We integrate roll logistics for a lithium cell plant. Its electrode rolls travel by their shafts between store and winders, and we need a driverless V-block vehicle for that work.

1. We will take 60 vehicles a year.
2. Each carries one full roll of up to 3,500 kg, 1,150 mm diameter and 1,300 mm width. It also takes a spent core of up to 100 kg, so that one visit swaps empty for full.
3. Shafts are 76 to 152 mm thick and at most 1,750 mm long. Their journals lie bare between 725 and 825 mm from the roll's middle, on both sides.
4. Winders and the racks for spent cores hold the shaft's axis 1,500 mm above the floor. Roll stores hold it at 1,200 mm, or at 850 mm for rolls up to 700 mm diameter.
5. The vehicle may stop 25 mm off its mark in any direction. A full roll's shaft must still meet the chucks within 1 mm.
6. It drives forwards, sideways and in curves, at 0.75 m/s laden, and spins in a 3,000 mm aisle.
7. Footprint is 1,600 x 2,200 mm without the roll. Doors are 2,200 mm high. Own mass is 2,000 kg.
8. It works 6 hours at an average of 850 W from 48 V, and recharges in 2.5 hours. Our chargers reach in sideways, centred 210 mm above the floor: two power shoes 106 mm apart in height, and midway two pilot shoes 98 mm apart.
9. The dry rooms are at 0 to 45 °C. No copper, zinc or cadmium may lie bare.
10. Floors have dips and humps of 5 mm.
11. People share the aisles: ISO 3691-4 applies. A power failure must not drop the roll, and a dead vehicle must be pushable.
12. Our site crew must change wear parts without dismantling the lifting gear.
13. The maker is a special-vehicle builder with plate, sheet, machining, gear, printing and finishing shops, and suppliers for castings, forgings, mouldings, rubber and electrics.

**Design reasoning**

**A heavy roll ahead of a light vehicle**

The roll weighs more than the vehicle, and its shaft must stay free to go into a winder. So the roll has to hang in front of whatever lifts it. I put two columns at the rear half, with arms pointing forward, and the shaft rests 530 mm ahead of the vehicle's middle. My sum of the pieces gives about 2,130 kg, so I work with up to 5.7 t laden. The common centre of mass then lies about 290 mm ahead of the middle.

For driving in all directions I weigh four mecanum wheels against steered drive wheels. With wheels 550 mm ahead of and behind the middle, the front pair would carry 76% of 56 kN, or 21 kN a wheel, on narrow rollers. I choose two steered drive units under the roll, at x = -425 and 1,500 mm apart, with three sprung twin casters ahead of them and two at the rear. I estimate up to 13 kN on a drive wheel and 11.4 kN on a caster rated 14.7 kN.

Each drive unit hangs on a rocker, pinned 240 mm outboard of the wheel and pressed down by two coil springs. Each spring is compressed 14 mm at about 82 N/mm. With levers of 460 and 240 mm, that puts 2 x 82 x 14 x 460/240 = 4.4 kN on the wheel, plus the unit's weight. The wheel can rise 13 mm and drop 6 mm from its place under the empty vehicle. Each rocker has threads for two M12 screws, which bear on the frame and lift the braked wheel, so a dead vehicle rolls on its casters.

A 1.5 kW servo drives each 250 mm polyurethane wheel through a 45:1 hub gearbox. At 3,000 rpm the wheel turns 400 degrees a second, or 0.87 m/s. Two wheels at 195 N m push with 3.1 kN. Rolling resistance at 2% takes 1.1 kN. The motor brakes give 2 x 10 x 45 / 0.125 = 7.2 kN, so with the rolling resistance a power failure stops the laden vehicle at about 1.5 m/s².

Turning a standing wheel takes roughly 0.6 x 13 kN x 22.5 mm = 175 N m. A 400 W servo gives 215 N m through a 40:1 gearbox and a 5:1 gear pair. A crossed roller ring, 90 x 210 x 25, carries the fork, and its hollow middle lets the traction cable through.

**Lifting by two screws**

Hydraulic cylinders would be compact, but a leak would spoil electrode foil. Chains stretch and shed wear dust. I use a 50 x 10 ball screw in each column. Half the roll is 17.2 kN. A 1 kW servo through 20:1 gives 33 kN at 25 mm/s, which leaves room for the arm and friction. The screw hangs from its top bearings, so the load pulls it straight. The roll turns it with 17.2 kN x 10 mm / 2π = 27 N m. A 45 N m spring brake sits on the screw itself, so a broken coupling doesn't drop the roll, and a safety nut follows the ball nut.

With the cradle fully forward, the shaft lies 840 mm ahead of the screw, a moment of 14.4 kN m. Carriage blocks 360 mm apart turn this into a 40 kN couple, shared by two size 45 rails. The arm is a single S355 plate, 25 mm faced to 23. The shaft bears 209 mm inboard of its middle, which twists it with 3.6 kN m. At the cable slot, where 316 mm of height remains, that is 3 x 3.6e6 / (316 x 23²) = 65 N/mm². Bending adds 17,200 x 640 / (23 x 346² / 6) = 24 N/mm². Together that is an equivalent stress of √(24² + 3 x 65²) = 115 N/mm², a third of the yield point, but fatigue at the slot's ends has still to be worked out.

The lower notches travel 900 mm, from 685 to 1,585 mm above the floor. For the spent core I consider a second notch on the same arms, but it would always move with the roll. Separate upper arms, inboard of the lower ones, get their own 200 mm lift. Their notches go from 1,325 to 1,525 mm, so both stations reach a shaft at 1,500 mm.

**The last 25 mm**

Nudging 5.7 t on soft tyres won't place a shaft within a millimetre. So both columns stand on a platform that shifts 50 mm to each side, and each lower cradle slides 60 mm forward and 40 mm back. Each column's plate rides on three size 45 blocks. The roll hangs ahead of all of them, so the rear block holds the plate down.

The cradle's screw has a 2 mm lead. The motor brake then holds 1.5 N m x 2π / 2 mm = 4.7 kN, against 2.6 kN in the hardest stop. A 4 mm lead would hold only 2.4 kN.

The sprung wheels let the vehicle pitch by an estimated 6 mrad, which carries the notches up to 10 mm forward. An inclinometer measures this, and the cradles move back to suit.

**Plate, sheet and a few special materials**

Sixty vehicles a year don't pay for casting patterns. Chassis, column frames and cradles are mostly laser-cut S355, welded, then milled where rails, bearings and housings sit. The chassis is a box with a 6 mm base plate and a 10 mm top plate. Skirts, doors, corner posts and the dark panels between the bellows are 2 mm folded aluminium. They cost more, but in steel they would weigh about 82 kg, which is 82 x (1 - 2.7 / 7.85) = 54 kg more. Most other covers are 2 and 3 mm folded steel, and the domed corners are printed PA12. Lift housings are milled C45, and the small drives' housings 6061 aluminium. Five small drives share one housing, bearing set and nut size. Phenolic liners keep the shafts off steel. Painted, nickel-plated and stainless surfaces keep zinc out. Screws are ordered blackened and nuts stainless, because both are often sold zinc-plated. The copper charging contacts are gold-plated.

Motors, gearboxes, screws, rails, casters, battery, scanners and most controls are catalogue parts. The battery is lithium iron phosphate, 48 V and 125 Ah, set at the rear against the roll's moment.

Each long lift has an energy chain. Each column's five cables hang in a U under the deck, so the side shift only rolls the bend.

**Building it and getting back in**

The chassis is welded, machined and coated first. Casters, drive units, electrics and battery go in from below and above, then skirts, shift rails and deck. Platform plates, beam covers, column frames, lifts, arms and doors follow.

For service, a drive unit lifts straight out with the lower arms up, once the beam cover, the front or corner deck and a small deck strip are off. Casters unbolt from below. The drive units' electronics come out behind the side skirts. The battery comes up between the columns with its hatch and the rear beam cover off.

**Against the brief**

The model doesn't yet have lighter decks and welded plates, stronger casters or a way to the side shift's rail blocks; they and the swap must be settled before its release.

- Volume: met, with no piece that needs volume tooling.
- 3,500 kg roll: within the ratings of lifts, wheels and casters in normal driving; the welded pieces are to be tested with overload. At travel height, a 1,150 mm roll on the thinnest shaft clears the beam by 63 mm.
- Swap in one visit: missed for rolls over about 700 mm and for shafts over 130 mm. The notches are at most 390 mm apart in x, so 2 x (390 - 38) = 704 mm is the largest roll that passes a 76 mm core. The lower cradles must also rise past the ends of the core's shaft, and even fully forward they would strike one thicker than 130 mm. Those cases take two visits. One visit for all would need the notches over 575 + 76 = 651 mm apart, so new arms and a new balance: will the buyer accept two?
- Shafts: met, the notches bear on the journals 750 to 805 mm from the middle. Heights: met, the axis lies 44 to 88 mm above the lower notches and so reaches 773 to 1,629 mm.
- 25 mm off the mark: met by the strokes; the tightest, 40 mm back, needs 25 + 10 = 35 mm with the pitch. Within 1 mm: to be tested.
- Movement: met, both drive wheels steer 95 degrees to each side. Speed: 0.87 m/s, met. Spinning: met, in a 2,720 mm circle.
- Footprint: met, but at full side shift the door locks stand only 0.5 mm inside it. Height: 1,964 mm, met.
- Own mass: missed, about 7% over. The steel decks weigh about 85 kg. In aluminium they would save at most 85 x (1 - 2.7 / 7.85) = 56 kg, at more cost, but they must still carry a fitter. The other 75 kg or more must come out of the welded plates. The strength of both has to be worked out first.
- Running time: 6,000 Wh / 850 W = 7.1 h, met by a new, warm battery. Charging: 125 Ah / 65 A = 1.9 h, likewise. Six hours take 85% of the capacity, so the battery's maker must show what it gives and takes at 0 °C and with age. Charger shoes: met, the contacts are centred at 210 mm, 106 and 98 mm apart.
- 0 to 45 °C: to be tested. Bare metals: met by our own pieces, screws and nuts when new. Wear of the gold is to be tested. For the catalogue parts it isn't shown; their makers have to declare the surfaces.
- Floor: to be tested, because the laden wheel has already used part of its rise.
- ISO 3691-4: to be tested. Holding the roll without power: met by two brakes on each lift. Pushing: to be tested with the stronger casters, because the front three then carry about 0.74 x 56 / 3 = 13.8 kN each.
- Wear parts: met for liners, casters, drive units and battery; missed for the side shift's rail blocks, which lie under the platform. It needs jacking screws, and the deck longer openings, with lids where the platform leaves them bare, so that the blocks slide off their rails under the standing columns; the room for this has to be checked. For the lifts' rail blocks and the screws of lifts and side shift, the way out and the life are still to be worked out.

Three weak spots remain. If power fails at creep speed with the lift up, I estimate 15.4 kN on the worst caster for a moment, above its rating. With a tenth in hand for the estimate, the casters must be a type rated for 1.1 x 15,400 / 9.81 = 1,730 kg, whose fit has to be checked. The largest roll stands 305 mm ahead of the safety edge, so the scanners' fields are set to cover it. And the edge leads the rigid parts by only 13 mm at the ends, 9 mm at the isolator's handle in the rear and, with the platform centred, 6 mm at the sides. It is therefore the last guard only while docking, at 0.07 m/s forwards, 0.05 m/s backwards and 0.03 m/s sideways. Backwards 0.07 m/s would be slightly too fast, since the stop takes 2 mm to switch, 3.5 mm for an assumed delay of 50 ms and 4.1 mm of braking at 0.6 m/s², together 9.6 mm. At 0.05 m/s it takes 2 + 2.5 + 2.1 = 6.6 mm. Ahead of a roll the edge touches too late, so while docking forwards the scanners keep a field there, cut to each station's outline.

design.py (build123d, millimetres) builds the pieces and their assembly, and ends with product, the parts list, where each made piece names the folder of its shop programs. Its other words: bodies: what moves as one, the first standing still; joins: how the copies of a body hold; joints: a tree, each at 0 in the pose drawn; stops: copies that meet at the end of a range; couples: gears, screws, belts and cables; followers: pushed along until they touch; rolls: how it runs on the floor; springs: their two ends; cables: drawn only; order: each copy with the way it comes from, and how far; show: about six seconds of the product at work; along: threaded on before the wire is fixed; slings: cloth or cord fast to two bodies; bends: pressed aside as the other moves; carries: the load of its use; yearly: how many are made in a year; spec: the ratings, loads, sizes and flows of such a product; drives: what moves each axis; tools: tool points with their payload; tolerances: datums, sizes and fits that matter, by piece. Part 1 of 6:

FILE: design.py
"""Two-station V-block AGV for electrode rolls: 3,500 kg, omnidirectional, 48 V."""

import math
from contextlib import contextmanager
from functools import cache

from build123d import *


# ---------------------------------------------------------------- patterns and threads


def both(size, middle=0):
    return (middle - size, middle + size)


def grid(xs, ys):
    return [(x, y) for x in xs for y in ys]


def row(pitch, count, middle=0):
    return [middle + pitch * (k - (count - 1) / 2) for k in range(count)]


def polar(radius, angle):
    return (radius * math.cos(math.radians(angle)), radius * math.sin(math.radians(angle)))


def ring(d, count, start=0):
    return [polar(d / 2, start + 360 * k / count) for k in range(count)]


def opposite(points):
    """The points, and their twins half a turn about the vehicle's middle."""
    return [*points, *((-x, -y) for x, y in points)]


def each_side(points):
    """The points of the far side, and their twins on the near side."""
    return [*points, *((x, -y) for x, y in points)]


def on_x(points, x):
    return [(x, y, z) for y, z in points]


def on_y(points, y):
    return [(x, y, z) for x, z in points]


def on_z(points, z):
    return [(x, y, z) for x, y in points]


UP, DOWN, OUT, IN, REAR, FRONT = (0, 0, 1), (0, 0, -1), (0, 1, 0), (0, -1, 0), (1, 0, 0), (-1, 0, 0)
PITCH = {3: 0.5, 4: 0.7, 5: 0.8, 6: 1, 8: 1.25, 10: 1.5, 12: 1.75, 16: 2, 20: 2.5}
CORE = {3: 2.5, 4: 3.3, 5: 4.2, 6: 5, 8: 6.8, 10: 8.5, 12: 10.2, 16: 14, 20: 17.5}
CLEAR = {3: 3.4, 4: 4.5, 5: 5.5, 6: 6.6, 8: 9, 10: 11, 12: 13.5, 16: 17.5, 20: 22}  # ISO 273 medium
SINK = {6: 11, 8: 15, 10: 18, 12: 20}  # counterbores for ISO 4762 heads
CAP_HEAD = {3: (5.5, 2.5), 4: (7, 3), 5: (8.5, 4), 6: (10, 5), 8: (13, 6), 10: (16, 8), 12: (18, 10), 16: (24, 14), 20: (30, 17)}  # across, key
BUTTON_HEAD = {3: (5.7, 1.65, 2), 4: (7.6, 2.2, 2.5), 5: (9.5, 2.75, 3), 8: (14, 4.4, 5)}  # across, high, key
NUT, HEX_HEAD = {4: (7, 3.2), 5: (8, 4.7)}, {12: (18, 7.5)}  # across flats, high
SHEET_BREAK, PLATE_BREAK = 0.3, 0.5  # cut edges that a hand meets: brushed on steel and on sheet, milled on aluminium plate
FINGER, LARGE_HOLE = 12, 30  # shorter edges and smaller round holes stay square

# ---------------------------------------------------------------- chassis: x to the rear, y from column to column, z from the floor

LENGTH, WIDTH, BASE_CORNER = 2200, 1600, 60
BASE_Z, BASE_T = 38, 6
SOLE = BASE_Z + BASE_T
TOP_Z, TOP_T, TOP_X, TOP_Y = 365, 10, 752, 1062  # top plate
WALL_H = TOP_Z - TOP_T - SOLE
WALL_X, WALL_Y, WALL_T, WALL_CORNER = 735, 1035, 8, 145  # outer faces of the frame
END_WALL_Y = WALL_Y - WALL_CORNER - 6
RIB_Y, RIB_T, WEB_X, BAY_X = 440, 10, 120, 375  # middle planes of ribs and webs
WEB_L = WALL_Y - WALL_T - RIB_Y - RIB_T / 2
LIGHTENING = (55, 190)  # bottom and top of the windows in the ribs
DRIVE_AT = (-425, 750)  # the far drive unit; the near one mirrors it, so that both stand under the roll
FRONT_CASTER_X, CASTER_PITCH, CORNER_CASTER = -587, 285, (550, 785)  # three casters share the roll with the drive wheels, two carry the rear
FRONT_CASTERS, CORNER_CASTERS, CASTER_WELL = grid((FRONT_CASTER_X,), row(CASTER_PITCH, 3)), each_side([CORNER_CASTER]), 266
LANE_WINDOW = (340, 415)  # cables pass the end walls and bay webs here
CASTER_H, CASTER_D, CASTER_W, CASTER_TRAIL, CASTER_PLATE_T = 269, 150, 50, 40, 10  # 1,500 kg twin caster
CASTER_HOLES = grid(both(77.5), both(52.5))
SHELF_T, SHELF_W = 20, 190
HOIST_BLOCK, HOIST_AT = (50, 40), grid(both(600), both(RIB_Y))  # over the ribs, for M20 hoist rings; toe jacks go under the ribs' ends
BAR_Y, BAR_T, BAR_HOLE = 350, 12, 120  # mounting bars under battery and panel
BATTERY_X, BATTERY = 553, (320, 680, 260)  # as far back as it goes, against the roll's moment
PANEL_X, PANEL_W, PANEL_Y, PANEL_T = 190, 330, 380, 6
BATTERY_HOLES, PANEL_HOLES = both(BAR_HOLE, BATTERY_X), both(BAR_HOLE, PANEL_X)
PLINTH_T, PLINTH_Z, PLINTH_H, END_PLINTH_L, SIDE_PLINTH_L = 4, 76, 60, 1850, 1310  # they stay behind the safety scanners' beams
BUMPER_T, BUMPER_H, BUMPER_GRIP = 30, 12, 8
BUMPER_LEAD = (70, 1005)  # its cable lies in a slot of the base plate and rises here
CORNER_AT = (722, 1020)  # axis of the upper scanners
CORNER_PAD_HOLES = ((755, 980), (680, 1055))
SCANNER_FEET = grid((-38,), both(36))
SCANNER_HOLES = [(CORNER_AT[0] + (x - y) / math.sqrt(2), CORNER_AT[1] + (x + y) / math.sqrt(2)) for x, y in SCANNER_FEET]
SCANNER_H, SCANNER_HEAD_H = 40, 38
WING_MIDDLE = (WALL_X - WALL_CORNER / 2, WALL_Y - WALL_CORNER / 2)
LOW_SCANNER_OUT, LOW_SCANNER_Z, BRACKET_T = 122, 134, 4  # from the frame's slanted corner: its axis stands 6 and 13 outside the plinths' faces
LOW_SCANNER, LOW_SCANNER_BACK, LOW_HEAD_H = (60, 54, 50), 9, 32  # its case, how far the case's middle lies behind the axis, and its window
BRACKET_HOLES, LOW_SCANNER_HOLES = grid(both(16), (40,)), grid((-LOW_SCANNER_BACK,), both(16))

SKIRT_X, SKIRT_Y, SKIRT_Z, SKIRT_R, SHEET = 775, 1082, 108, 20, 2
SKIRT_STEP, SKIRT_STEP_Z = 6, 305  # sunk field in the end skirts
SIDE_SEAM, END_SEAM = 640, 727
LEDGE_Y, LEDGE_W = 1053, 40  # the side skirts' screws stand outside the deck, so that the skirts come off alone
SIDE_SKIRT_HOLES = grid(row(380, 4), (LEDGE_Y,))
FRONT_SKIRT_HOLES = grid((WALL_X - 4,), row(440, 4))  # under the front decks
REAR_SKIRT_HOLES = grid(both(600), (122, 278))  # through its face
PANEL_SCREW, COVER_SCREW = (WALL_X - 4, 770), (652, LEDGE_Y)
COVER_R, COVER_L, COVER_WALL, COVER_LID, COVER_LIP, COVER_LIP_H, GUIDE_T = 60, 82, 2.5, SHEET, 12, 37, 3
LIGHT_W, LIGHT_END, LIGHT_KNEE = 11, -20, (-262, 154)  # the lit strokes: y from the corner, z from the skirt's lower edge
STROKES = {"Upper": ((LIGHT_END, LIGHT_KNEE[1]), LIGHT_KNEE), "Lower": ((LIGHT_END, 114), (-182, 114)), "Slanted": (LIGHT_KNEE, (-307, 65))}
LIGHT_CHANNEL, LIGHT_SKIN, LED = 7, 1.5, (12, 0.5)  # each stroke is hollow, and an LED strip closes its back from end to end: its flexible circuit, wide and thick
LED_BEAD, LED_PADS = (5, 1.5), 6  # its line of LEDs stands in the hollow, and leaves the solder pads at the end free; the bare margins are glued
SLANTED_LED = (8, 102)  # from and to, along its stroke
TAPE, TAPE_T, TAPE_AT = (190, 8), 1, grid((-205,), (55, 165))  # above and below the strokes
GUIDE_BACK = SKIRT_STEP + SHEET + TAPE_T
LED_FACE = GUIDE_BACK + GUIDE_T
WINDOW, WINDOW_Z, WINDOW_R, WINDOW_RIM, WINDOW_T, PANE_T = (450, 94), 216, 30, 14, 8, 5
WINDOW_HOLES = grid(both(170), both(40))
VIEWER_HOLES = {"front": (0,), "rear": (-90, 135)}  # middles of the units behind the windows
CHARGE_AT, CHARGE, CHARGE_FIELD, CHARGE_T = (418, 210), (292, 186), (268, 162), 12
CHARGE_HOLES, CHARGE_SLEEVE = grid(both(104), both(53)), (8.4, 10.8, 14.5, 4)  # bore, outside, flange, length under it
LONG_CONTACT, SHORT_CONTACT, CONTACT_T = (160, 30), (62, 26), 6
LONG_CONTACT_AT, SHORT_CONTACT_AT, CONTACT_SCREW = grid((0,), both(53)), grid(both(49), (0,)), 64
PILOT_SCREW = (20, -4)  # each pilot contact is screwed at its inner end
PILOT_SCREWS = opposite([(SHORT_CONTACT_AT[0][0] + PILOT_SCREW[0], PILOT_SCREW[1])])
CONTACT_SLEEVE = (5.3, 8.8, CHARGE_T - CONTACT_T)  # contact, sleeve and terminal are clamped metal on metal
LINK_AT, LINK = (100, 250), (66, 66, 8)
LINK_HOLES = grid(both(22), (0,))
EARTH_AT = (0, 250)
ISOLATOR_AT, RESET_AT, ISOLATOR_BODY = (372, 220), (-372, 220), 50  # on the rear skirt

DECK_X, DECK_Y, DECK_Z, DECK_H = 755, 1045, 450, 81
DECK_T, DECK_RIB = 3, 40  # a fitter may stand on it: the edges at the seams are turned down
DECK_CORNER, DECK_NOTCH, DECK_SEAM_X, DECK_SEAM_Y = 85, (587, 820), -301, 370
HATCH, HATCH_X, HATCH_HOLES = (335, 960), row(335, 2, 385), grid(both(135), both(445))  # over electrics and battery, in the open between the beams
DECK_PILLARS = {
    "Front deck": [*grid((-700, -335), (-400, -35, 330)), (-700, -860), (-335, -1031)],
    "Corner deck": [*grid((-700, -335), (400,)), (-700, 800), (-595, 930), (-335, 1031)],
    "Rear deck": each_side([(-200, 400), (-200, 960), (90, 520), (375, 520), (600, 520), (615, 930)]),
}
# With the beam cover and this strip of the rear deck off, a drive unit and its pins lift straight out: wide, and from y to y
STRIP_W, STRIP_Y = 58, (680, 1020)
STRIP_X = DECK_SEAM_X + 1 + STRIP_W / 2
STRIP_PILLARS = grid((STRIP_X,), (700, 935))
HATCH_PILLARS = [(x + a, b) for x in HATCH_X for a, b in HATCH_HOLES]
SHIFT_SLOT = (-62, 28, 228, 730)  # in the deck, for the shift drive
ROOF_TURN, ROOF_T, ROOF_HOLES = 37, 3, grid((-108,), both(22))  # scanner roofs

# ---------------------------------------------------------------- catalogue parts

# rail: wide, high, screw, pitch, counterbore depth; block: wide, long, top above the rail's seat, hole pitch, screw, thread depth
RAILS = {25: (23, 22, 6, 60, 9), 35: (34, 29, 8, 80, 12), 45: (45, 38, 12, 105, 17)}
BLOCKS = {25: (48, 84, 40, 35, 6, 8), 35: (70, 112, 55, 50, 8, 12), 45: (86, 139, 70, 60, 10, 17)}
# servo by its flange: long, flange thickness, pilot, bolt circle, screw, shaft, shaft length
SERVOS = {60: (135, 8, 50, 70, 5, 14, 30), 80: (180, 10, 70, 90, 6, 19, 35), 110: (200, 12, 95, 130, 8, 19, 40)}
PILOT_H, PLUG_H, PLUG_BACK, KEYED = 3, 16, 40, (80,)  # the lift motors' shafts have a key as well as the clamp hub
COLLAR_Z, COLLAR_WALL, CLAMP_SEAT, ACCESS_D = 13, 11, 4, 11  # clamp hubs of the gearboxes' inputs
# cabinet units: wide, long, high; two ears stand out along the length
UNITS = {
    "Power driver": (110, 150, 55), "Servo driver": (75, 120, 35), "Vehicle controller": (130, 180, 55), "Safety controller": (90, 110, 100),
    "Converter": (98, 160, 40), "Distribution block": (110, 150, 50), "Contactor": (60, 60, 75), "Main fuse": (35, 90, 35), "Branch fuses": (50, 90, 35),
    "Precharge": (50, 90, 35), "Control terminals": (50, 150, 40), "Column fuses": (70, 110, 50),
    "Floor camera": (44, 70, 60), "Buzzer": (40, 40, 30), "Depth camera": (30, 120, 26), "Status screen": (56, 190, 20), "Radio": (50, 90, 24), "Inclinometer": (44, 60, 26),
}
EAR, EAR_T = 8, 3
PANEL_UNITS = [("Vehicle controller", 100, -230), ("Safety controller", 100, -30), ("Servo driver", 105, 270),
               ("Control terminals", 196, -230), ("Precharge", 190, -40), ("Branch fuses", 190, 100), ("Inclinometer", 190, 280),
               ("Converter", 280, -262), ("Distribution block", 280, -70), ("Contactor", 280, 75), ("Contactor", 280, 180), ("Main fuse", 280, 290)]
SOLE_UNITS = [("Floor camera", 0, 0), ("Buzzer", -20, 120)]
# Each drive unit's two drivers stand behind the side wall's middle window, and come out there once the side skirt is off.
DRIVER_Y, DRIVER_Z, DRIVER_PLATE, DRIVER_X = 900, 229, (2 * WEB_X - RIB_T, 202, 6), {"Power driver": -48, "Servo driver": 58}
BOARD, BOARD_T, BOARD_PILLAR, PANEL_BOARD_AT = (100, 80), 1.6, 10, (100, 120)
BOARD_HOLES = grid(both(45), both(35))
BOARD_PLUGS = {"supply": (-43, 0), **{f"input {k + 1}": (x, 33) for k, x in enumerate(row(16, 4))},
               **{name: (x, -33) for name, x in zip(("lamp 1", "lamp 2", "lamp 3", "lamp 4", "buzzer"), row(14, 5))}}
PANEL_HOLE, SWITCH_DEEP = 22.3, 30  # IEC 60947-5-1
COUPLINGS = {"Drive": (30, 35, 14, 12), "Lift": (55, 54, 22, 22)}  # jaw couplings of size 14 and 24: outside, long, bores
STOP_KEY, KEYWAY, CLINCH_D = (10, 8, 90), 4, 5.4  # DIN 6885 keys stand as shoulders where friction alone would carry the roll
CLAMP_H, CLAMP_PITCH, CLAMP_HOLES = 13, 9, grid((0,), both(21))  # cable clamps
NIPPLE, GREASE_D = (7, 3, 5.5), 15  # DIN 3405 A M6 in each ball nut's flange: across flats, high, thread; and the openings through which the gun reaches it
SENSOR, SENSOR_HOLES = (28, 16, 8), grid((-8, 2), (0,))

# ---------------------------------------------------------------- drive unit, from the floor under its steering axis

WHEEL_D, WHEEL_W, TYRE_T, CROWN = 250, 90, 20, 1.5
AXLE_Z = WHEEL_D / 2
FORK_Y, FORK_T, FORK_R, FORK_TOP, FORK_TOP_T, FORK_TOP_D = -62, 20, 100, 272, 17, 260
# After welding, the fork's top is faced round a spigot that centres the ring gear, and the rocker is spot-faced: both races lie on flat seats.
SPIGOT_H, FORK_TOP_HOLES, ROCKER_SEAT = 3, ring(122, 4, 45), (140, 1)
CABLE_WAY, CABLE_NOTCH = 22, 27  # the traction cable passes a notch in the leg and a slot inside the spigot
HUB_PILOT, HUB_HOLES, WHEEL_HOLES, WHEEL_WEB = 146, ring(170, 8, 22.5), ring(112, 6), (25, 40)
HUB_FACE = -86  # seat of the traction motor
MODULE, GEAR_TEETH, PINION_TEETH, GEAR_H, GEAR_FLOOR, BACKLASH = 2.5, 100, 20, 30, 10, 0.12
PINION_X, PINION_Z, PINION_BORE, KEY = -MODULE * (GEAR_TEETH + PINION_TEETH) / 2, FORK_TOP + 2, 20, 6
SLEW = (90, 210, 25)  # crossed roller ring RU148
SLEW_Z, SLEW_OUTER, SLEW_INNER, SLEW_SINK = FORK_TOP + GEAR_FLOOR, ring(187, 12, 15), ring(112, 12, 15), 9
ROCKER_Z, ROCKER_T, ROCKER_W, ROCKER_Y, ROCKER_BORE = 312, 20, 200, (-280, 265), 80
ROCKER_TOP = ROCKER_Z + ROCKER_T
STEER_HOLES, STEER_PILOT, STEER_AXIS_H, STEER_FACE = grid(both(46), both(46)), 60, 53, -98
STEER_TAB, STEER_STOP = (158, 30), (25, 53)  # the fork's tab (reach, wide) meets a peg (across, long) 5 degrees past each end of the range
STEER_STOP_AT = [polar(145, angle) for angle in both(111)]
# The pivot lies outboard: in a sideways stop the brake force then presses down the wheel that the roll's inertia lightens.
PIVOT_Y, PIVOT_Z, PIN_D, BUSH_D, LUG_T, LUG_R = 240, 285, 20, 23, 20, 25
BUSH_PRESS, BUSH_PLAY = 0.07, 0.05  # the bush's bore closes by its press, and is E10 once it is in
REAMER_PORT = (44, 50)  # in the frame's slanted corners, on the pivots' axis
PIN_PLAY, PIN_HEAD, POST_SIZES, SLEW_HUB = 0.04, (46, 6), (42, 64), (60, 138, SLEW[0] - 0.04, ROCKER_BORE - 0.06)
GEAR_BORE, KEY_TOP = 156, PINION_BORE / 2 + 2.8  # DIN 6885 keyway
SPIGOT_D = GEAR_BORE - 0.06
ROCKER_LUG_X, FRAME_LUG_X, PIN_HOLES = 85, 107.5, grid((0,), both(17))
ROCK, BUMP = 3, 25.3  # degrees up, and the gap under the spring posts' shoulders: the wheel rises 13 and drops 6
SPRING_AT, SPRING, SPRING_COILS = grid(both(84), (-220,)), (9, 65, 100, 114), 4.5  # wire, outside, fitted, free: 5 kN and 0.6 kN/mm at the wheel
STOP_SHELF_Z, STOP_SHELF_W, POST_HEAD_T, POST_STEM = 299, 50, 8, 20
TOWING_AT = grid(both(84), (-266,))  # M12 screws in these threads bear on the stop shelves and lift the braked wheel, to push the vehicle on its casters
WHEEL_RATIO, STEER_RATIO, LIFT_RATIO = 45, 40, 20

# ---------------------------------------------------------------- small screw drive, along z from the motor's face, its seat toward -x

KIT_SEAT, KIT_FACE, KIT_W, KIT_L, KIT_CAP_T = -30.5, 24.5, 70, 84, 6
KIT_HOLES, KIT_CAP_HOLES, KIT_GRIP = grid(both(27), (24, 60)), grid(both(19), both(25)), 41
CAP_GAP = 0.3  # the outer rings stand this far out of their housings, so that the caps clamp them
KIT_BORES = (40, 30, 8)  # round the coupling, round the lock nut, and the web between
KIT_BEARING, KIT_SCREW_D = (15, 35, 11), 25  # 7202
KIT_LEADS = {"Shift": 4, "Upper": 4, "Cradle": 2}  # with 2, the motor's brake holds a laden cradle against 1.8 times the hardest stop
KIT_NUT, KIT_NUT_PLAY = (40, 62, 10, 51), 0.05  # DIN 69051: body, flange, flange thickness, long
KIT_NUT_FLAT = 24
KIT_NUT_PORT = ((KIT_NUT_FLAT, 0, KIT_NUT[2] / 2), REAR)  # its grease port: where it lies in the flange, and the way it looks
KIT_NUT_HOLES, KIT_BLOCK_L, KIT_BLOCK_HOLES = opposite([polar(51 / 2, angle) for angle in row(45, 3, 90)]), 40, grid(both(28), (10, 30))
KIT_HOME, KIT_BUFFER_T, OVERRUN, KIT_PORT = 103, 8, 1, (36, 32)
HOME_BUFFER = (KIT_SCREW_D + 2, 38, KIT_HOME - OVERRUN - KIT_L - KIT_CAP_T)  # stands on the bearing cap, clear of the screw and inside the heads of the nut's screws
SHIFT_RATIO, SHIFT_GEAR_L, SHIFT_REACH = 5, 80, 48  # gearbox of the side shift, whose brake holds the platform and the roll

# ---------------------------------------------------------------- platform

PLATFORM_Z, PLATE_T, PLATFORM_X, PLATFORM_Y = 458, 25, (-235, 730), 600
PLATFORM_TOP = PLATFORM_Z + PLATE_T
FACED_T, FACING = 23, 2  # 25 plate with one side milled flat; and the depth of milled seats
SHIFT, SEAT_W, SEAT_T = 50, 50, 20
# Each platform plate stands on three blocks, and its load falls between the front two. x, y of the rail's middle, its length, its blocks
SHIFT_RAILS = {"Shift": (-120, 770, 460, both(90)), "Rear shift": (680, 710, 260, (0,))}
TONGUE_Y = 525  # plates and beam cover hide every opening of the deck over the whole shift: this tongue hides the rear block's
SHIFT_BLOCKS = [(x, y + along) for x, y, _, blocks in SHIFT_RAILS.values() for along in blocks]
SHIFT_SEAT_T = PLATFORM_Z - BLOCKS[45][2] - TOP_Z
SHIFT_KIT_AT = (-10, 450, PLATFORM_Z - KIT_FACE)
TUBE, TUBE_X, TUBE_L = (60, 40, 4), -203, 1540  # lies on both plates, and only drags the near one along
TUBE_BOLTS = grid((TUBE_X,), (640, 740))
BEAM_X, BEAM_Z, BEAM_KNEE, BEAM_SLOPE, BEAM_R = (-283, 45), (PLATFORM_Z, 553), 507, 28, 30
BACK_BEAM_X, BACK_BEAM_LIP = (671, 736), 35
BEAM_PILLARS = grid((TUBE_X,), both(300))  # on the tube
BEAM_END_PILLARS, BACK_BEAM_PILLARS = [(TUBE_X, 1000), (0, 760)], grid((690,), (760, 1000))  # on each plate
GUARD_Y, GUARD_T, GUARD_H, GUARD_R, GUARD_FOOT = 720, 4, 398, 25, 45
GUARD_HOLES = grid(row(180, 3), (-30,))

# ---------------------------------------------------------------- column, from its front inner corner on top of the foot; y outward

FOOT_T = 22
COLUMN_AT = (50, 780, PLATFORM_TOP + FOOT_T)
COL_W, COL_D, COL_H, CAP_T, CAP_LIP = 620, 265, 1435, 20, 30
CAP_R = 2  # the cap's corners
POST_W, POST_D, POST_HOLES, POST_THREADS = 133, 22, grid((65, 120), (14,)), grid((92,), (14,))
FACE_X, FACE_T, FACE_Y = 15, 3, (23, 207)  # sunk front panel
BRUSH_W, BRUSH_T, BRUSH_END, BRUSH_Y = 40, 1.5, 6, (181, 261)  # two strip brushes close the lift's slot; their backs lie behind panel and post
SPINE_Y, SPINE_T = 50, 10
MAST, MAST_X = (100, 60, 6), (65, 335)
RAIL_Y = SPINE_Y + SPINE_T + MAST[1] + SEAT_T
LIFT, LIFT_RAIL_L, LIFT_RAIL_Z = 900, 1420, 720
LIFT_BAR, RAIL_GROOVE = (60, 25), RAILS[45][0] + 0.15  # each lift rail lies in a groove
FOOT_BOLTS = [(150, 25), (270, 25), *grid((440, 570), (110, 200))]
FOOT_DOWELS, DOWEL_D, FOOT_CABLE = ((330, 25), (505, 225)), 16, (505, 125)
DOWEL_DEEP, DOWEL_SLIP = 23, 16.05  # the dowels are pressed that far into the platform plate; the foot's holes slip over them
# Each column's five cables lie in a U under the deck, from a clamp on the top plate to one that hangs from the platform; the U rolls with the shift
TRUNK, TRUNK_PITCH, TRUNK_HOLES, TRUNK_PILLAR = (9, 9, 7, 6, 3), 11, grid(both(33), (0,)), 60
TRUNK_FIXED, TRUNK_MOVING = (122, 750), (COLUMN_AT[0] + FOOT_CABLE[0], 815)
CAP_HOLES = grid(MAST_X, (RAIL_Y - SEAT_T / 2,))
SCREW_AT, LIFT_SCREW_D, LIFT_LEAD = (200, 140), 50, 10
MOTOR_WELL = (140, 260, 80, 225)
LIFT_AXIS, MOTOR_SLOT = (COLUMN_AT[0] + SCREW_AT[0], COLUMN_AT[1] + SCREW_AT[1]), (-45, 61)  # the lift motor's slot in the deck, in x from its axis
MOTOR_SLOT_END = 80 / 2 + SHIFT + 5  # in y: the motor has room to run on as far as the shift's buffers give
# That slot is longer than the plate can hide. A shutter lies on the deck round the motor, which pushes it along: its window always ends 11 or more under the plate
SHUTTER_T, SHUTTER_WINDOW, SHUTTER_BARS = 3, 77, (30, 34)
SHUTTER_TRAVEL = MOTOR_SLOT_END - SHUTTER_WINDOW
SHUTTER_GUIDES = [(MOTOR_SLOT[0] - SHUTTER_BARS[0] / 2, 40), (MOTOR_SLOT[1] + SHUTTER_BARS[0] / 2, -40)]
SHUTTER_SLEEVE = (4.2, 8, 14, SHUTTER_T + 0.5)  # bore, outside, flange, length under it
PAD_T, PAD_W, HOUSING_W, HOUSING_R, EAR_H, EAR_X = 20, 150, 108, 60, 32, 64
LOWER_Z, LOWER_H, HEAD_Z, HEAD_H = 125, 100, 1333, 60  # bearing housings
LOWER_HOLES, HEAD_HOLES = grid(both(EAR_X), (22, 78)), grid(both(EAR_X), (14, 46))
HEAD_BEARING, FOOT_BEARING, CIRCLIP = (40, 90, 20), (30, 62, 16), (28.6, 35.6, 1.5)  # 40TAC90, 6206, DIN 471
FOOT_BEARING_Z = LOWER_Z + LOWER_H - 2 - FOOT_BEARING[2]
HEAD_BORE, HEAD_CAP_T, HEAD_CAP_HOLES = (58, 76), 8, grid(both(44), both(44))
GEARBOX_L, GEARBOX_FLANGE_T, GEARBOX_PILOT, GEARBOX_HOLES = 115, 12, 80, grid(both(46), both(46))
LIFT_NUT, LIFT_NUT_Z, LIFT_NUT_HOLES = (75, 110, 16, 93), 320, opposite([polar(93 / 2, angle) for angle in row(30, 4)])  # DIN 69051
NUT_BLOCK_W, NUT_BLOCK_H, NUT_BLOCK_HOLES = 140, 70, grid(both(54), (17, 53))
LIFT_NUT_PORT = ((0, LIFT_NUT[1] / 2 - 1, LIFT_NUT[2] / 2), OUT)  # its grease port looks toward the door
LIFT_NUT_PLAY, LOWER_BORE, COUPLING_PORT = 0.06, (70, 58), (56, 43)  # diameters and heights
NUT_BLOCK_Z = LIFT_NUT_Z + LIFT_NUT[2]
SAFETY_NUT = (72, 30)  # under the ball nut's flange
BRAKE_Z, BRAKE_H, BRAKE_BORE, BRAKE_DISC, BRAKE_KEY = LOWER_Z + LOWER_H, 45, 38, 90, (10, 3)  # on the screw itself; its key: wide, proud
LIFT_BUFFER_T = LIFT_NUT_Z - SAFETY_NUT[1] - BRAKE_Z - BRAKE_H - OVERRUN
LIMIT_Z, LIMIT_Y, SWITCH_BRACKET_T = (75, 1365), 193, 6  # the switches see the carriage from 3 mm, over the last 30 to 40 mm at each end, and slow it
COLUMN_UNITS = [("Power driver", 470, 760), ("Servo driver", 450, 960), ("Servo driver", 570, 960), ("Column fuses", 555, 560)]
REAR_STOP_AT = (COL_D / 2, 700)  # stop button on the rear wall
COLUMN_BOARD_AT = (465, 1160)
DOOR_X, DOOR_GAP, DOOR_LEG, REAR_T = (135, 585), 3, 13, 3
LOCK_X, LOCK_Z, PULL_X, PULL = 220, both(496), 205, (36, 84)
LOCK_DEEP, CAM_L, CAM_T, DOOR_RIB_X = 11, 45, 4, 420
KEEPER_X, KEEPER_H, KEEPER_T = (95, LOCK_X - CAM_L + 13), 60, 3
HINGE_AT, HINGE_Z, HINGE_DOOR_HOLES = (576, 256), both(493), grid((-13,), both(17))
HINGE_WALL_HOLES = grid((-18,), both(16))

# ---------------------------------------------------------------- lower arm, from the column's front face at the arm's underside

ARM_Z, ARM_TIP, ARM_REAR, ARM_H, ARM_KNEE, ARM_NOSE = 92, -755, -2, 350, 226, 83
ARM_Y = (133, 240)
CARRIAGE_Y = RAIL_Y + BLOCKS[45][2]
CARRIAGE_X, CARRIAGE_Z, LIFT_BLOCK_Z = (18, 405), (-50, 410), (0, 360)  # leaves a finger room at foot and cap
TRAVEL_LIFT = 400  # here the rated roll, 1,230 across at most, clears deck and beam by 20 or more; higher up, the height switch loses the carriage and the vehicle only creeps
HEIGHT_Z = ARM_Z + CARRIAGE_Z[0] + TRAVEL_LIFT
SHELL_HOLES, WALL_HOLES, WALL_HOLE_Y = (-420, -100), (-620, -340, -60), 149
ARM_WALL_T, LID_T, LID_Z = 4, 1.5, 200
ARM_WINDOW = (-745, -32, 22, 194)
LID_HOLES = [*grid((-480, -272, -64), (213, 334)), (-688, 213), (-660, 334)]
LID_PULLS, LID_PULL = grid((-660, -148), (289,)), (17, 48)
STOP_CUP = (62, 56, 16, 3)  # outside, inside, deep, floor
CHAIN, CHAIN_WALL, CHAIN_Y, CHAIN_Z = (26, 34), 3, 211, 60  # energy chain: high, wide; it hangs from the carriage's rear edge to the rear wall
CHAIN_TAB, CHAIN_HOLES, CHAIN_SAG = 36, grid((8,), (10, 26)), 10  # its end brackets, and the straight piece under the carriage
CHAIN_FIXED_Z = ARM_Z + CHAIN_Z + LIFT / 2
ARM_CLAMP_AT, WALL_CLAMP_AT = (350, 177), (CHAIN_Y, CHAIN_FIXED_Z + 90)  # strain reliefs at the chain's ends
CRADLE_RANGE, CRADLE_RAIL_L, CRADLE_RAIL_X = (-60, 40), 400, -235
CRADLE_RAIL_Z, CRADLE_BLOCK_X, CRADLE_KIT_AT = (48, 305), (-315, -135), (-531, CARRIAGE_Y + KIT_SEAT, 233)
SLIDE_X, SLIDE_Z, SLIDE_T = (-375, -80), (13, 339), 15
SLIDE_Y = CARRIAGE_Y - BLOCKS[35][2] - SLIDE_T
ROOT_Z, ROOT_BOLTS, ROOT_SCREWS = (26, 190), grid((-315, -215), (118, 156)), grid((-97,), (52, 170))
ROOT_DOWELS, ROOT_SINK = grid((-353, -170), (137,)), 15  # the sunk screws end 3 short of the rail block behind the slide
STRUT, STRUT_AT = (100, 120, 8), (-315, 108)
CRADLE_X, CRADLE_Z, CRADLE_NOTCH = (-705, -255), (30, 191), (-580, 88)
VEE, LINER_T, LINER_START, LINER_L, LINER_HOLES = 30, 6, 19, 77, (41, 65)  # flanks of the 120 degree notches; shafts of 76 to 152 bear below the screws
RELIEF_D, RELIEF_UP = 34, 8  # round root of each notch, and its middle above the point where the liners' faces would meet
CRADLE_EYE, CRADLE_SENSOR_AT = (-478, 83), (-445, 160)
SLIDE_CABLE, SLIDE_CABLE_D = (-275, 178), 11

# ---------------------------------------------------------------- upper arm, from the column's front face at the arm's underside

UPPER_Z, UPPER_H, UPPER_TIP, UPPER_Y, UPPER_LIFT = 638, 265, -395, -30, 200
UPPER_NOTCH, UPPER_NOTCH_W = (-250, 182), 200
UPPER_BACK = UPPER_Y + PLATE_T
PANEL_EDGE, DARK_Z = (115, 600), (-380, 435)
DARK_MIDDLE = sum(PANEL_EDGE) / 2
DARK_HOLES = grid(both(197.5, DARK_MIDDLE), (-57, 263))
UPPER_RAIL_X, UPPER_RAIL_L, UPPER_RAIL_Z, UPPER_BLOCK_Z = both(177.5, DARK_MIDDLE), 580, 200, (-20, 220)
UPPER_SEAT = (30, 15 + FACING)
UPPER_KIT_AT, UPPER_RECESS = (470, SPINE_Y + FACING + KIT_SEAT, -165), (84, 124, 45)  # its seat in the spine: wide, high, middle above the motor's face
CARRIER_X = (PANEL_EDGE[0] + 7, PANEL_EDGE[1] - 7)  # the part of the arm that lies behind the panel, milled on its back
SHIM_T = 2 * FACING  # under the nut block, ground to fit
BOX_X, BOX_Y, BOX_Z, BOX_T, BOX_CABLE_Y, GROMMET_D = (-60, -5), 110, 107, 3, 10, 7
BOX_SLOTS, BOX_SLOT, UPPER_SENSOR_AT = ((80, 246), (70, 128)), (36, 12), (-136, 252)
UPPER_FACE_SCREWS = grid((-96, 110), (6, UPPER_H - 6))  # small heads at the edges of the inner face
CAMERA_HOLES = grid((-38,), (140, 232))  # the box's own screws are driven through these
BELLOWS_D, BELLOWS_FRAME, BELLOWS_HOLES, BELLOWS_HOLE_Y = 18, 6, both(147.5), 12
UPPER_PLEATS, LOWER_PLEATS = 13, 13


def rail_holes(size, length):
    pitch = RAILS[size][3]
    return row(pitch, int((length - 30) // pitch) + 1)


def block_holes(size, centres):
    half = BLOCKS[size][3] / 2
    return [p for x, y in centres for p in grid(both(half, x), both(half, y))]


def clamp_sizes(shaft):
    """Screw of a slit hub, and its distance from the axis."""
    m = 4 if shaft < 16 else 5 if shaft < 20 else 6
    return m, shaft / 2 + m / 2 + 2


def servo_holes(flange):
    return ring(SERVOS[flange][3], 4, 45)


def ear_holes(unit, x=0, y=0):
    return grid((x,), both(UNITS[unit][1] / 2 + EAR, y))


def moved(points, x, y):
    return [(a + x, b + y) for a, b in points]


def kit_block_holes(travel):
    """Across and along the screw drive: where its nut block is screwed on, at that travel from home."""
    return moved(KIT_BLOCK_HOLES, 0, KIT_HOME + travel + KIT_NUT[2])


def kit_grease(travel):
    """Along the screw drive: its nut's grease port."""
    return KIT_HOME + travel + KIT_NUT[2] / 2


def in_column(points):
    return moved(points, -COLUMN_AT[0], -COLUMN_AT[1])


SHIFT_NUT_HOLES = moved(kit_block_holes(SHIFT), *SHIFT_KIT_AT[:2])
UPPER_NUT_HOLES = moved(kit_block_holes(0), UPPER_KIT_AT[0], UPPER_KIT_AT[2])
CRADLE_NUT_HOLES = [(CRADLE_KIT_AT[0] + along, CRADLE_KIT_AT[2] + across) for across, along in kit_block_holes(-CRADLE_RANGE[0])]
SHIFT_GREASE, GREASE_PORT = (SHIFT_KIT_AT[0], SHIFT_KIT_AT[1] + kit_grease(SHIFT)), (UPPER_KIT_AT[0], UPPER_KIT_AT[2] + kit_grease(0))
CRADLE_GREASE, LIFT_GREASE = (CRADLE_KIT_AT[0] + kit_grease(-CRADLE_RANGE[0]), CRADLE_KIT_AT[2]), (SCREW_AT[0], LIFT_NUT_Z + LIFT_NUT[2] / 2 - ARM_Z)
LIFT_BLOCK_HOLES = block_holes(45, grid(MAST_X, LIFT_BLOCK_Z))
LIFT_NUT_BOLTS = moved(NUT_BLOCK_HOLES, SCREW_AT[0], NUT_BLOCK_Z - ARM_Z)
CRADLE_BLOCK_HOLES = block_holes(35, grid(CRADLE_BLOCK_X, CRADLE_RAIL_Z))
UPPER_BLOCK_HOLES = block_holes(25, grid(UPPER_RAIL_X, UPPER_BLOCK_Z))
# Stop keys: the load tips the carriage on its rear rail, and the cradle's slide down in front and up behind; the head housing stands on one
BESIDE_LIFT_BLOCK, BESIDE_CRADLE_RAIL, BESIDE_CRADLE_BLOCK = ((wide + STOP_KEY[0]) / 2 for wide in (BLOCKS[45][0], RAILS[35][0], BLOCKS[35][0]))
ARM_KEYS = [*((MAST_X[1] + side * BESIDE_LIFT_BLOCK, z, UP) for side, z in zip((-1, 1), LIFT_BLOCK_Z)),
            *((x - 10, z + side * BESIDE_CRADLE_RAIL, REAR) for side, x, z in zip((-1, 1), CRADLE_BLOCK_X, CRADLE_RAIL_Z))]
SLIDE_KEYS = [(x, z + side * BESIDE_CRADLE_BLOCK, REAR) for side, x, z in zip((1, -1), CRADLE_BLOCK_X, CRADLE_RAIL_Z)]
HEAD_KEYS = [(0, -STOP_KEY[0] / 2, REAR)]
POST_SCREWS, CAP_POST_SCREWS = ([p for x, y in holes for p in ((x, y), (x, COL_D - y))] for holes in (POST_HOLES, POST_THREADS))
BELLOWS_SCREWS = grid([DARK_MIDDLE + x for x in BELLOWS_HOLES], (UPPER_Y - SHEET + BELLOWS_HOLE_Y,))
GUARD_AT = (COLUMN_AT[0] + DARK_MIDDLE, GUARD_Y)
NOSE_MIDDLE = (ARM_TIP + ARM_NOSE / 2, sum(ARM_Y) / 2, (ARM_KNEE + ARM_H) / 2)
NOSE_WAY = tuple(Vector(ARM_KNEE - ARM_H, 0, ARM_NOSE).normalized())

# ---------------------------------------------------------------- features

CUT = Mode.SUBTRACT
BELOW = (Align.CENTER, Align.CENTER, Align.MAX)


def at(origin, x=REAR, z=UP):
    return Plane(origin, x_dir=x, z_dir=z).location


def facing(point, way):
    return Plane(point, z_dir=way).location


def span(x0, x1, y0, y1, r=0, mode=Mode.ADD):
    with Locations(((x0 + x1) / 2, (y0 + y1) / 2)):
        if r:
            RectangleRounded(abs(x1 - x0), abs(y1 - y0), r, mode=mode)
        else:
            Rectangle(abs(x1 - x0), abs(y1 - y0), mode=mode)


def outline(*points, mode=Mode.ADD):
    Polygon(*points, align=None, mode=mode)


def circles(points, d, mode=CUT):
    with Locations(*points):
        Circle(d / 2, mode=mode)


def round_off(sketch, points, r):
    fillet([sketch.vertices().sort_by_distance((x, y, 0))[0] for x, y in points], r)


def block(x0, x1, y0, y1, z0, z1, mode=Mode.ADD):
    with Locations(((x0 + x1) / 2, (y0 + y1) / 2, (z0 + z1) / 2)):
        Box(abs(x1 - x0), abs(y1 - y0), abs(z1 - z0), mode=mode)


def rod(d, z0, z1, mode=Mode.ADD):
    bores([(0, 0, max(z0, z1))], UP, d, abs(z1 - z0), mode)


def bores(points, way, d, depth, mode=CUT):
    """Round holes into the face that looks along way."""
    with Locations(*(facing(p, way) for p in points)):
        Cylinder(d / 2, depth, align=BELOW, mode=mode)


def tapped(points, way, m, depth):
    """Blind threads; the core hole runs three pitches deeper."""
    bores(points, way, CORE[m], depth + 3 * PITCH[m])
    bores(points, way, m, depth)


def counterbored(points, way, m, through, depth):
    bores(points, way, CLEAR[m], through)
    bores(points, way, SINK[m], depth)


def countersunk(points, way, m, through):
    bores(points, way, CLEAR[m], through)
    with Locations(*(facing(p, way) for p in points)):
        Cone(0.5 * m, 1.12 * m, 0.62 * m, align=BELOW, mode=CUT)


def key_places(keys, y, way):
    """keys: x, z and the way along which each lies, on the face at y that looks along way."""
    return [at((x, y, z), along, way) for x, z, along in keys]


def keyways(places):
    with BuildSketch(*(Plane(place) for place in places)) as slots:
        SlotOverall(STOP_KEY[2], STOP_KEY[0])
    extrude(slots.sketch, -KEYWAY, mode=CUT)


def turned(*profile, mode=Mode.ADD):
    """Revolves (diameter, z) points about z."""
    with BuildSketch(Plane.XZ) as half:
        outline(*((d / 2, z) for d, z in profile))
    revolve(half.sketch, Axis.Z, mode=mode)


def hexagon(flats, z0, z1, mode=Mode.ADD):
    with BuildSketch(Plane.XY.offset(z0)) as section:
        RegularPolygon(flats / 2, 6, major_radius=False)
    extrude(section.sketch, z1 - z0, mode=mode)


def meet(a, b, c, first, second):
    """Where the lines a-b and b-c cross, once they are moved to their left by first and second."""
    u, v = (Vector(*b) - Vector(*a)).normalized(), (Vector(*c) - Vector(*b)).normalized()
    along = (first * u.dot(v) - second) / u.cross(v).Z
    return (b[0] - u.Y * first + u.X * along, b[1] + u.X * first + u.Y * along)


def folded(plane, skin, t, radii):
    """Section of a bent sheet: one skin as a polyline, the metal on its left, an inner radius for each bend."""
    ends = [(Vector(*q) - Vector(*p)).normalized() for p, q in (skin[:2], skin[-2:])]
    first, last = ((p[0] - u.Y * t, p[1] + u.X * t) for p, u in zip((skin[0], skin[-1]), ends))
    bends = list(zip(skin, skin[1:], skin[2:]))
    other = [meet(*bend, t, t) for bend in bends]
    with BuildSketch(plane) as section:
        outline(*skin, last, *other[::-1], first)
        for (a, b, c), twin, r in zip(bends, other, radii):
            left = (Vector(*b) - Vector(*a)).cross(Vector(*c) - Vector(*b)).Z > 0
            round_off(section, [twin if left else b], r)
            round_off(section, [b if left else twin], r + t)
    return section.sketch


def tray(plane, corners, legs, t, way=1):
    """A sheet with its outer skin on plane (corners anticlockwise) and square flanges toward way; legs: one for each edge, 0 for none. Inner radius t."""
    count, outer = len(corners), 2 * t
    flat = [meet(corners[k - 1], corners[k], corners[(k + 1) % count], outer * bool(legs[k - 1]), outer * bool(legs[k])) for k in range(count)]
    with BuildSketch(plane) as floor:
        outline(*flat)
    up = plane.z_dir * way
    extrude(floor.sketch, t, dir=up)
    points = [plane.from_local_coords(p) for p in flat]
    ways = [(points[(k + 1) % count] - points[k]).normalized() for k in range(count)]
    for k, leg in enumerate(legs):
        if not leg:
            continue
        following = (k + 1) % count
        outward, length = ways[k].cross(plane.z_dir), (points[following] - points[k]).length
        first, last = (1.5 * t * bool(legs[j]) for j in (k - 1, following))  # corner reliefs
        with BuildSketch(Plane(points[k] + ways[k] * first, x_dir=outward, z_dir=outward.cross(up))) as bend:
            circles([(0, outer)], 2 * outer, Mode.ADD)
            circles([(0, outer)], 2 * t)
            span(0, outer, 0, outer, mode=Mode.INTERSECT)
        extrude(bend.sketch, length - first - last, dir=ways[k])
        # Neighbouring flanges run on past their bends and close the corner to 0.4.
        before, after = (max(t * math.tan(math.radians(ways[k].get_angle(ways[j])) / 2) - 0.3, 0) * bool(legs[j]) for j in (k - 1, following))
        with BuildSketch(Plane(points[k] - ways[k] * before, x_dir=outward, z_dir=outward.cross(up))) as wall:
            span(t, outer, outer, leg)
        extrude(wall.sketch, length + before + after, dir=ways[k])


def break_edges(sheet, t, reliefs=False):
    """Breaks both edges of a sheet's outline and openings, but for small round holes under a screw, lock or button.
    reliefs: the short sides of its corner reliefs too, where they lie on the vehicle's outside"""
    normals = {}
    for face in sheet.faces():
        for edge in face.edges():
            normals.setdefault(edge, []).append(face.normal_at(edge @ 0.5))
    square = [edge for edge, (first, *others) in normals.items() if others and abs(first.dot(others[0])) < 0.01 and abs(edge.length - t) > 0.01]
    chamfer([edge for edge in square if edge.length > (LARGE_HOLE * math.pi if edge.is_closed else FINGER) or reliefs and edge.geom_type == GeomType.LINE], SHEET_BREAK)


def corners_of(x0, x1, y0, y1):
    return [(x0, y0), (x1, y0), (x1, y1), (x0, y1)]


def hollow_section(plane, w, h, wall):
    with BuildSketch(plane) as section:
        RectangleRounded(w, h, 2 * wall)
        RectangleRounded(w - 2 * wall, h - 2 * wall, wall, mode=CUT)
    return section.sketch


def toothed(teeth):
    """Involute spur gear, 20 degrees, with a tooth on +x."""
    pitch, pressure = MODULE * teeth / 2, math.radians(20)
    base, root, tip = pitch * math.cos(pressure), pitch - 1.25 * MODULE, pitch + MODULE
    involute = lambda angle: math.tan(angle) - angle
    half = lambda r: 180 / teeth - math.degrees((math.pi * MODULE / 2 - BACKLASH) / (2 * pitch) + involute(pressure) - involute(math.acos(min(base / r, 1))))
    start = max(base, root + 0.3 * MODULE)
    radii = [start + (tip + 0.2 - start) * (k / 4) ** 1.5 for k in range(5)]
    foot = half(start) - math.degrees(0.28 * MODULE / root)
    with BuildSketch() as gap:
        with BuildLine():
            for side in (-1, 1):
                Spline(*(polar(r, side * half(r)) for r in radii))
                ThreePointArc(polar(start, side * half(start)), polar(root + 0.37 * (start - root), side * (0.72 * half(start) + 0.28 * foot)), polar(root, side * foot))
            for r, angle in ((root, foot), (radii[-1], half(radii[-1]))):
                ThreePointArc(polar(r, -angle), (r, 0), polar(r, angle))
        make_face()
    with BuildSketch() as gear:
        Circle(tip)
        with PolarLocations(0, teeth, 180 / teeth):
            add(gap.sketch, mode=CUT)
    return gear.sketch


def handed(part, near):
    """The piece of the far side, or its mirror image for the near side."""
    if not near:
        return part
    with BuildPart() as twin:
        mirror(part, about=Plane.XZ)
    return twin.part


def flank(notch, side, along, lift=0):
    """A point of the steel flank of a notch (side -1 front, 1 rear), that far up from its root and lift above it."""
    slope = math.radians(VEE)
    return (notch[0] + side * (along * math.cos(slope) - lift * math.sin(slope)), notch[1] - LINER_T / math.cos(slope) + along * math.sin(slope) + lift * math.cos(slope))


def flank_way(side):
    x, z = polar(1, 90 + side * VEE)
    return (x, 0, z)


def liner_holes(notch, side, y, lift=0):
    return on_y([flank(notch, side, LINER_START + along, lift) for along in LINER_HOLES], y)

# ---------------------------------------------------------------- chassis pieces


def rim(inset):
    """The vehicle's footprint, that far inside its edge."""
    with BuildSketch() as plan:
        Rectangle(WIDTH - 2 * inset, LENGTH - 2 * inset)
        chamfer(plan.vertices(), BASE_CORNER - 12 - inset * (2 - math.sqrt(2)))
        fillet(plan.vertices(), max(BASE_CORNER / 2 - inset, 1))
    return plan.sketch


def make_base_plate():
    with BuildPart() as part:
        with BuildSketch():
            add(rim(BUMPER_T - BUMPER_GRIP))
            circles(CORNER_CASTERS, CASTER_WELL)  # wheel wells
            with Locations((FRONT_CASTER_X, 0)):
                SlotCenterToCenter(2 * CASTER_PITCH, CASTER_WELL, rotation=90, mode=CUT)
            for side in (1, -1):
                x, y = DRIVE_AT[0], side * DRIVE_AT[1]
                span(*both(140, x), y - side * 245, y + side * 200, 30, CUT)  # for the drive wheel and the spring posts' screws
                span(160, 350, side * 490, side * 1000, 30, CUT)  # service openings
                span(*both(3.5, side * BUMPER_LEAD[0]), side * (BUMPER_LEAD[1] - 10), side * LENGTH / 2, mode=CUT)
            for x in (-PANEL_X, PANEL_X, BATTERY_X):
                span(*both(140, x), -300, 300, 30, CUT)
            circles([(0, 0)], 34)  # the floor camera looks through here
            circles([p for unit, x, y in SOLE_UNITS for p in ear_holes(unit, x, y)], 4)
            circles([EARTH_AT, *opposite(each_side(CORNER_PAD_HOLES))], 5)
        extrude(amount=BASE_T)
        break_edges(part, BASE_T)
    return part.part


def plinth(length):
    """Origin on the wall that it is welded to."""
    with BuildPart() as part:
        with BuildSketch(Plane.XZ):
            Rectangle(length, PLINTH_H)
        extrude(amount=-PLINTH_T)
        break_edges(part, PLINTH_T)
    return part.part


def make_end_plinth():
    return plinth(END_PLINTH_L)


def make_side_plinth():
    return plinth(SIDE_PLINTH_L)


def make_top_plate():
    with BuildPart() as part:
        with BuildSketch():
            RectangleRounded(2 * TOP_X, 2 * TOP_Y, 40)
            span(*both(BATTERY[0] / 2 + 7, BATTERY_X), *both(BAR_Y + 20), 10, CUT)  # battery bay
            span(*both(PANEL_W / 2 + 4, PANEL_X), *both(PANEL_Y + 35), 10, CUT)  # electrics bay
            span(-310, -24, -380, 380, 20, CUT)
            span(*both(97, FRONT_CASTER_X), *both(CASTER_PITCH + 70), 20, CUT)
            for side in (1, -1):
                x, y = DRIVE_AT[0], side * DRIVE_AT[1]
                span(x - 136, x + 136, y - side * 298, y + side * 270, 10, CUT)  # the drive unit is lowered in here
                span(x - 212, x, y - side * 260, y + side * 65, 10, CUT)
                span(*both(175, x), y + side * (PIVOT_Y - 30), y + side * (PIVOT_Y + 27), 10, CUT)  # way to its pivot pins
                span(x, x + STEER_TAB[0] + 10, *both(STEER_TAB[1] / 2 + 8, y), 5, CUT)
                span(*both(65, LIFT_AXIS[0]), side * 820, side * 1020, 10, CUT)  # the lift motor hangs in here
                span(170, 645, side * 545, side * 900, 20, CUT)
                span(-75, 75, side * 570, side * 990, 20, CUT)
            circles([*(p for points in DECK_PILLARS.values() for p in points), *HATCH_PILLARS, *each_side([*STRIP_PILLARS, *moved(TRUNK_HOLES, *TRUNK_FIXED)])], 5)
            circles([*each_side(SIDE_SKIRT_HOLES), *((-x, y) for x, y in FRONT_SKIRT_HOLES), *opposite(each_side([PANEL_SCREW, COVER_SCREW, SCANNER_HOLES[0]]))], 5)
            circles(opposite([CORNER_AT, (-SCANNER_HOLES[1][0], SCANNER_HOLES[1][1])]), 5)
            circles(opposite([(-CORNER_AT[0], CORNER_AT[1])]), 15)  # scanner cables
        extrude(amount=TOP_T)
    return part.part


def make_side_wall():
    """Origin on the outer face, at the bottom. Its wings are the frame's slanted corners."""
    straight = WALL_X - WALL_CORNER
    with BuildPart() as part:
        extrude(folded(Plane.XY, [(WALL_X, -WALL_CORNER), (straight, 0), (-straight, 0), (-WALL_X, -WALL_CORNER)], WALL_T, (12, 12)), WALL_H)
        with BuildSketch(Plane.XZ):
            span(-108, 108, 90, 280, 20)
            for side in (1, -1):
                span(side * 160, side * 290, 90, LIGHTENING[1], 20)
                span(side * 345, side * 495, 90, LIGHTENING[1], 20)
        extrude(amount=WALL_T, mode=CUT)
        inset = WALL_Y - DRIVE_AT[1] - PIVOT_Y
        for side in (1, -1):
            with BuildSketch(Plane((side * (straight + inset), -inset, PIVOT_Z - SOLE), (side, -1, 0), (side, 1, 0)).offset(-WALL_T)) as port:
                span(*both(REAMER_PORT[0] / 2, -WALL_T / 2), *both(REAMER_PORT[1] / 2), 10)
            extrude(port.sketch, WALL_T, mode=CUT)
        bores(on_y(moved(CHARGE_HOLES, -CHARGE_AT[0], CHARGE_AT[1] - SOLE), 0), OUT, 8, WALL_T)
        wing = Pos(0, -WALL_Y, -SOLE) * low_scanner_place()
        bores([(wing * Pos(0, y, z)).position for y, z in BRACKET_HOLES], wing.x_axis.direction, 6, WALL_T)
    return part.part


def low_scanner_place():
    """On the frame's slanted corner, x outward, on the vehicle's corner diagonal."""
    out = (WING_MIDDLE[0] + WING_MIDDLE[1] - SKIRT_X - SKIRT_Y) / 2
    return Pos(SKIRT_X + out, SKIRT_Y + out, LOW_SCANNER_Z) * Rot(0, 0, 45)


def make_end_wall():
    with BuildPart() as part:
        with BuildSketch(Plane.YZ):
            span(-END_WALL_Y, END_WALL_Y, 0, WALL_H)
            for side in (1, -1):
                span(*(side * y for y in LANE_WINDOW), 90, 280, 20, CUT)
                span(side * 480, side * 850, 90, 205, 20, CUT)
            for unit, middle in zip(("Depth camera", "Status screen", "Radio"), (*VIEWER_HOLES["front"], *VIEWER_HOLES["rear"])):
                circles([(y, WINDOW_Z - SOLE) for _, y in ear_holes(unit, 0, middle)], 4)
            circles(grid([*VIEWER_HOLES["front"], *VIEWER_HOLES["rear"]], (WINDOW_Z - SOLE,)), 15)  # cables
            circles(moved(REAR_SKIRT_HOLES, 0, -SOLE), 5)
        extrude(amount=WALL_T / 2, both=True)
    return part.part


def make_rib():
    with BuildPart() as part:
        with BuildSketch(Plane.XZ):
            span(WALL_T - WALL_X, WALL_X - WALL_T, 0, WALL_H)
            span(-85, 85, LIGHTENING[0], 280, 20, CUT)
            for side in (1, -1):
                span(side * 160, side * 340, *LIGHTENING, 20, CUT)
                span(side * 410, side * 690, *LIGHTENING, 20, CUT)
        extrude(amount=RIB_T / 2, both=True)
    return part.part


def make_rail_web():
    with BuildPart() as part:
        with BuildSketch(Plane.YZ):
            span(-WEB_L / 2, WEB_L / 2, 0, WALL_H)
            for side in (1, -1):
                span(side * 30, side * 245, *LIGHTENING, 20, CUT)
        extrude(amount=RIB_T / 2, both=True)
    return part.part


def make_bay_web():
    with BuildPart() as part:
        with BuildSketch(Plane.YZ):
            span(*both(RIB_Y - RIB_T / 2), 0, WALL_H)
            span(-95, 95, *LIGHTENING, 20, CUT)
            for side in (1, -1):
                span(side * 130, side * 305, *LIGHTENING, 20, CUT)
                span(*(side * y for y in LANE_WINDOW), LIGHTENING[0], 280, 20, CUT)
        extrude(amount=WALL_T / 2, both=True)
    return part.part


def make_driver_plate():
    """Welded between the rail webs, which take its heat; the cables pass under it."""
    wide, high, thick = DRIVER_PLATE
    with BuildPart() as part:
        with BuildSketch(Plane.XZ):
            Rectangle(wide, high)
            circles([p for unit, x in DRIVER_X.items() for p in ear_holes(unit, x)], 4)
        extrude(amount=thick / 2, both=True)
    return part.part


def caster_shelf(inner, x):
    """Origin on the caster's swivel axis, which stands at x. Tapped, so that a caster is changed from below alone."""
    with BuildPart() as part:
        with BuildSketch():
            span(inner - x, WALL_X - WALL_T - x, *both(SHELF_W / 2))
            circles(CASTER_HOLES, 12)
        extrude(amount=SHELF_T)
    return part.part


def make_corner_shelf():
    return caster_shelf(WEB_X + RIB_T / 2, CORNER_CASTER[0])


def make_middle_shelf():
    return caster_shelf(BAY_X + WALL_T / 2, -FRONT_CASTER_X)


def make_stop_shelf():
    """Carries a spring post and ends the rocker's droop; the traction motor goes in between two of them."""
    with BuildPart() as part:
        with BuildSketch():
            span(*both(STOP_SHELF_W / 2), RIB_Y + RIB_T / 2 - DRIVE_AT[1] - SPRING_AT[0][1], STOP_SHELF_W / 2)
            circles([(0, 0)], CLEAR[12])
        extrude(amount=-SHELF_T)
    return part.part


def make_hoist_block():
    wide, high = HOIST_BLOCK
    with BuildPart() as part:
        with BuildSketch():
            Rectangle(wide, wide)
            circles([(0, 0)], 20)
        extrude(amount=high)
    return part.part


def make_frame_lug():
    back = WALL_Y - WALL_T - DRIVE_AT[1] - PIVOT_Y
    with BuildPart() as part:
        with BuildSketch(Plane.YZ):
            Circle(LUG_R)
            outline((0, -LUG_R), (back, -2 * LUG_R), (back, LUG_R), (0, LUG_R))
            circles([(0, 0)], PIN_D)
            circles(PIN_HOLES, 5)
        extrude(amount=LUG_T / 2, both=True)
    return part.part


def make_mount_bar():
    with BuildPart() as part:
        with BuildSketch():
            Rectangle(2 * BAR_HOLE + 60, 40)
            circles(grid(both(BAR_HOLE), (0,)), 8)
        extrude(amount=BAR_T)
    return part.part


def rail_seat(size, length, width, height):
    with BuildPart() as part:
        with BuildSketch():
            Rectangle(length, width)
            circles(grid(rail_holes(size, length), (0,)), RAILS[size][2])
        extrude(amount=-height)
    return part.part


def make_shift_seat():
    return rail_seat(45, SHIFT_RAILS["Shift"][2], SEAT_W, SHIFT_SEAT_T)


def make_rear_shift_seat():
    return rail_seat(45, SHIFT_RAILS["Rear shift"][2], SEAT_W, SHIFT_SEAT_T)


def make_riser():
    with BuildPart() as part:
        with BuildSketch():
            span(-40, 40, 0, KIT_L)
        extrude(amount=TOP_Z - SHIFT_KIT_AT[2] - KIT_SEAT)
        tapped(on_z(KIT_HOLES, 0), UP, 6, 12)
    return part.part


def make_corner_pad():
    """Kick plate on the base's corner; origin on the corner's scanner axis."""
    x, y = WIDTH / 2 - BUMPER_T - 1 - CORNER_AT[0], LENGTH / 2 - BUMPER_T - 1 - CORNER_AT[1]
    with BuildPart() as part:
        with BuildSketch() as plan:
            outline((x, -60), (x, y), (-62, y), (-62, 10), (10, -60))
            round_off(plan, [(x, y)], 70)
            circles(moved(CORNER_PAD_HOLES, -CORNER_AT[0], -CORNER_AT[1]), CLEAR[5])
        extrude(amount=BASE_T / 2, both=True)
    return part.part


def make_scanner_bracket():
    with BuildPart() as part:
        extrude(folded(Plane.XZ, [(0, 58), (0, 0), (LOW_SCANNER_OUT + 5, 0)], BRACKET_T, (BRACKET_T,)), 27, both=True)
        bores(on_x(BRACKET_HOLES, BRACKET_T), REAR, CLEAR[6], BRACKET_T)
        bores(on_z(moved(LOW_SCANNER_HOLES, LOW_SCANNER_OUT, 0), BRACKET_T), UP, CLEAR[4], BRACKET_T)
    return part.part
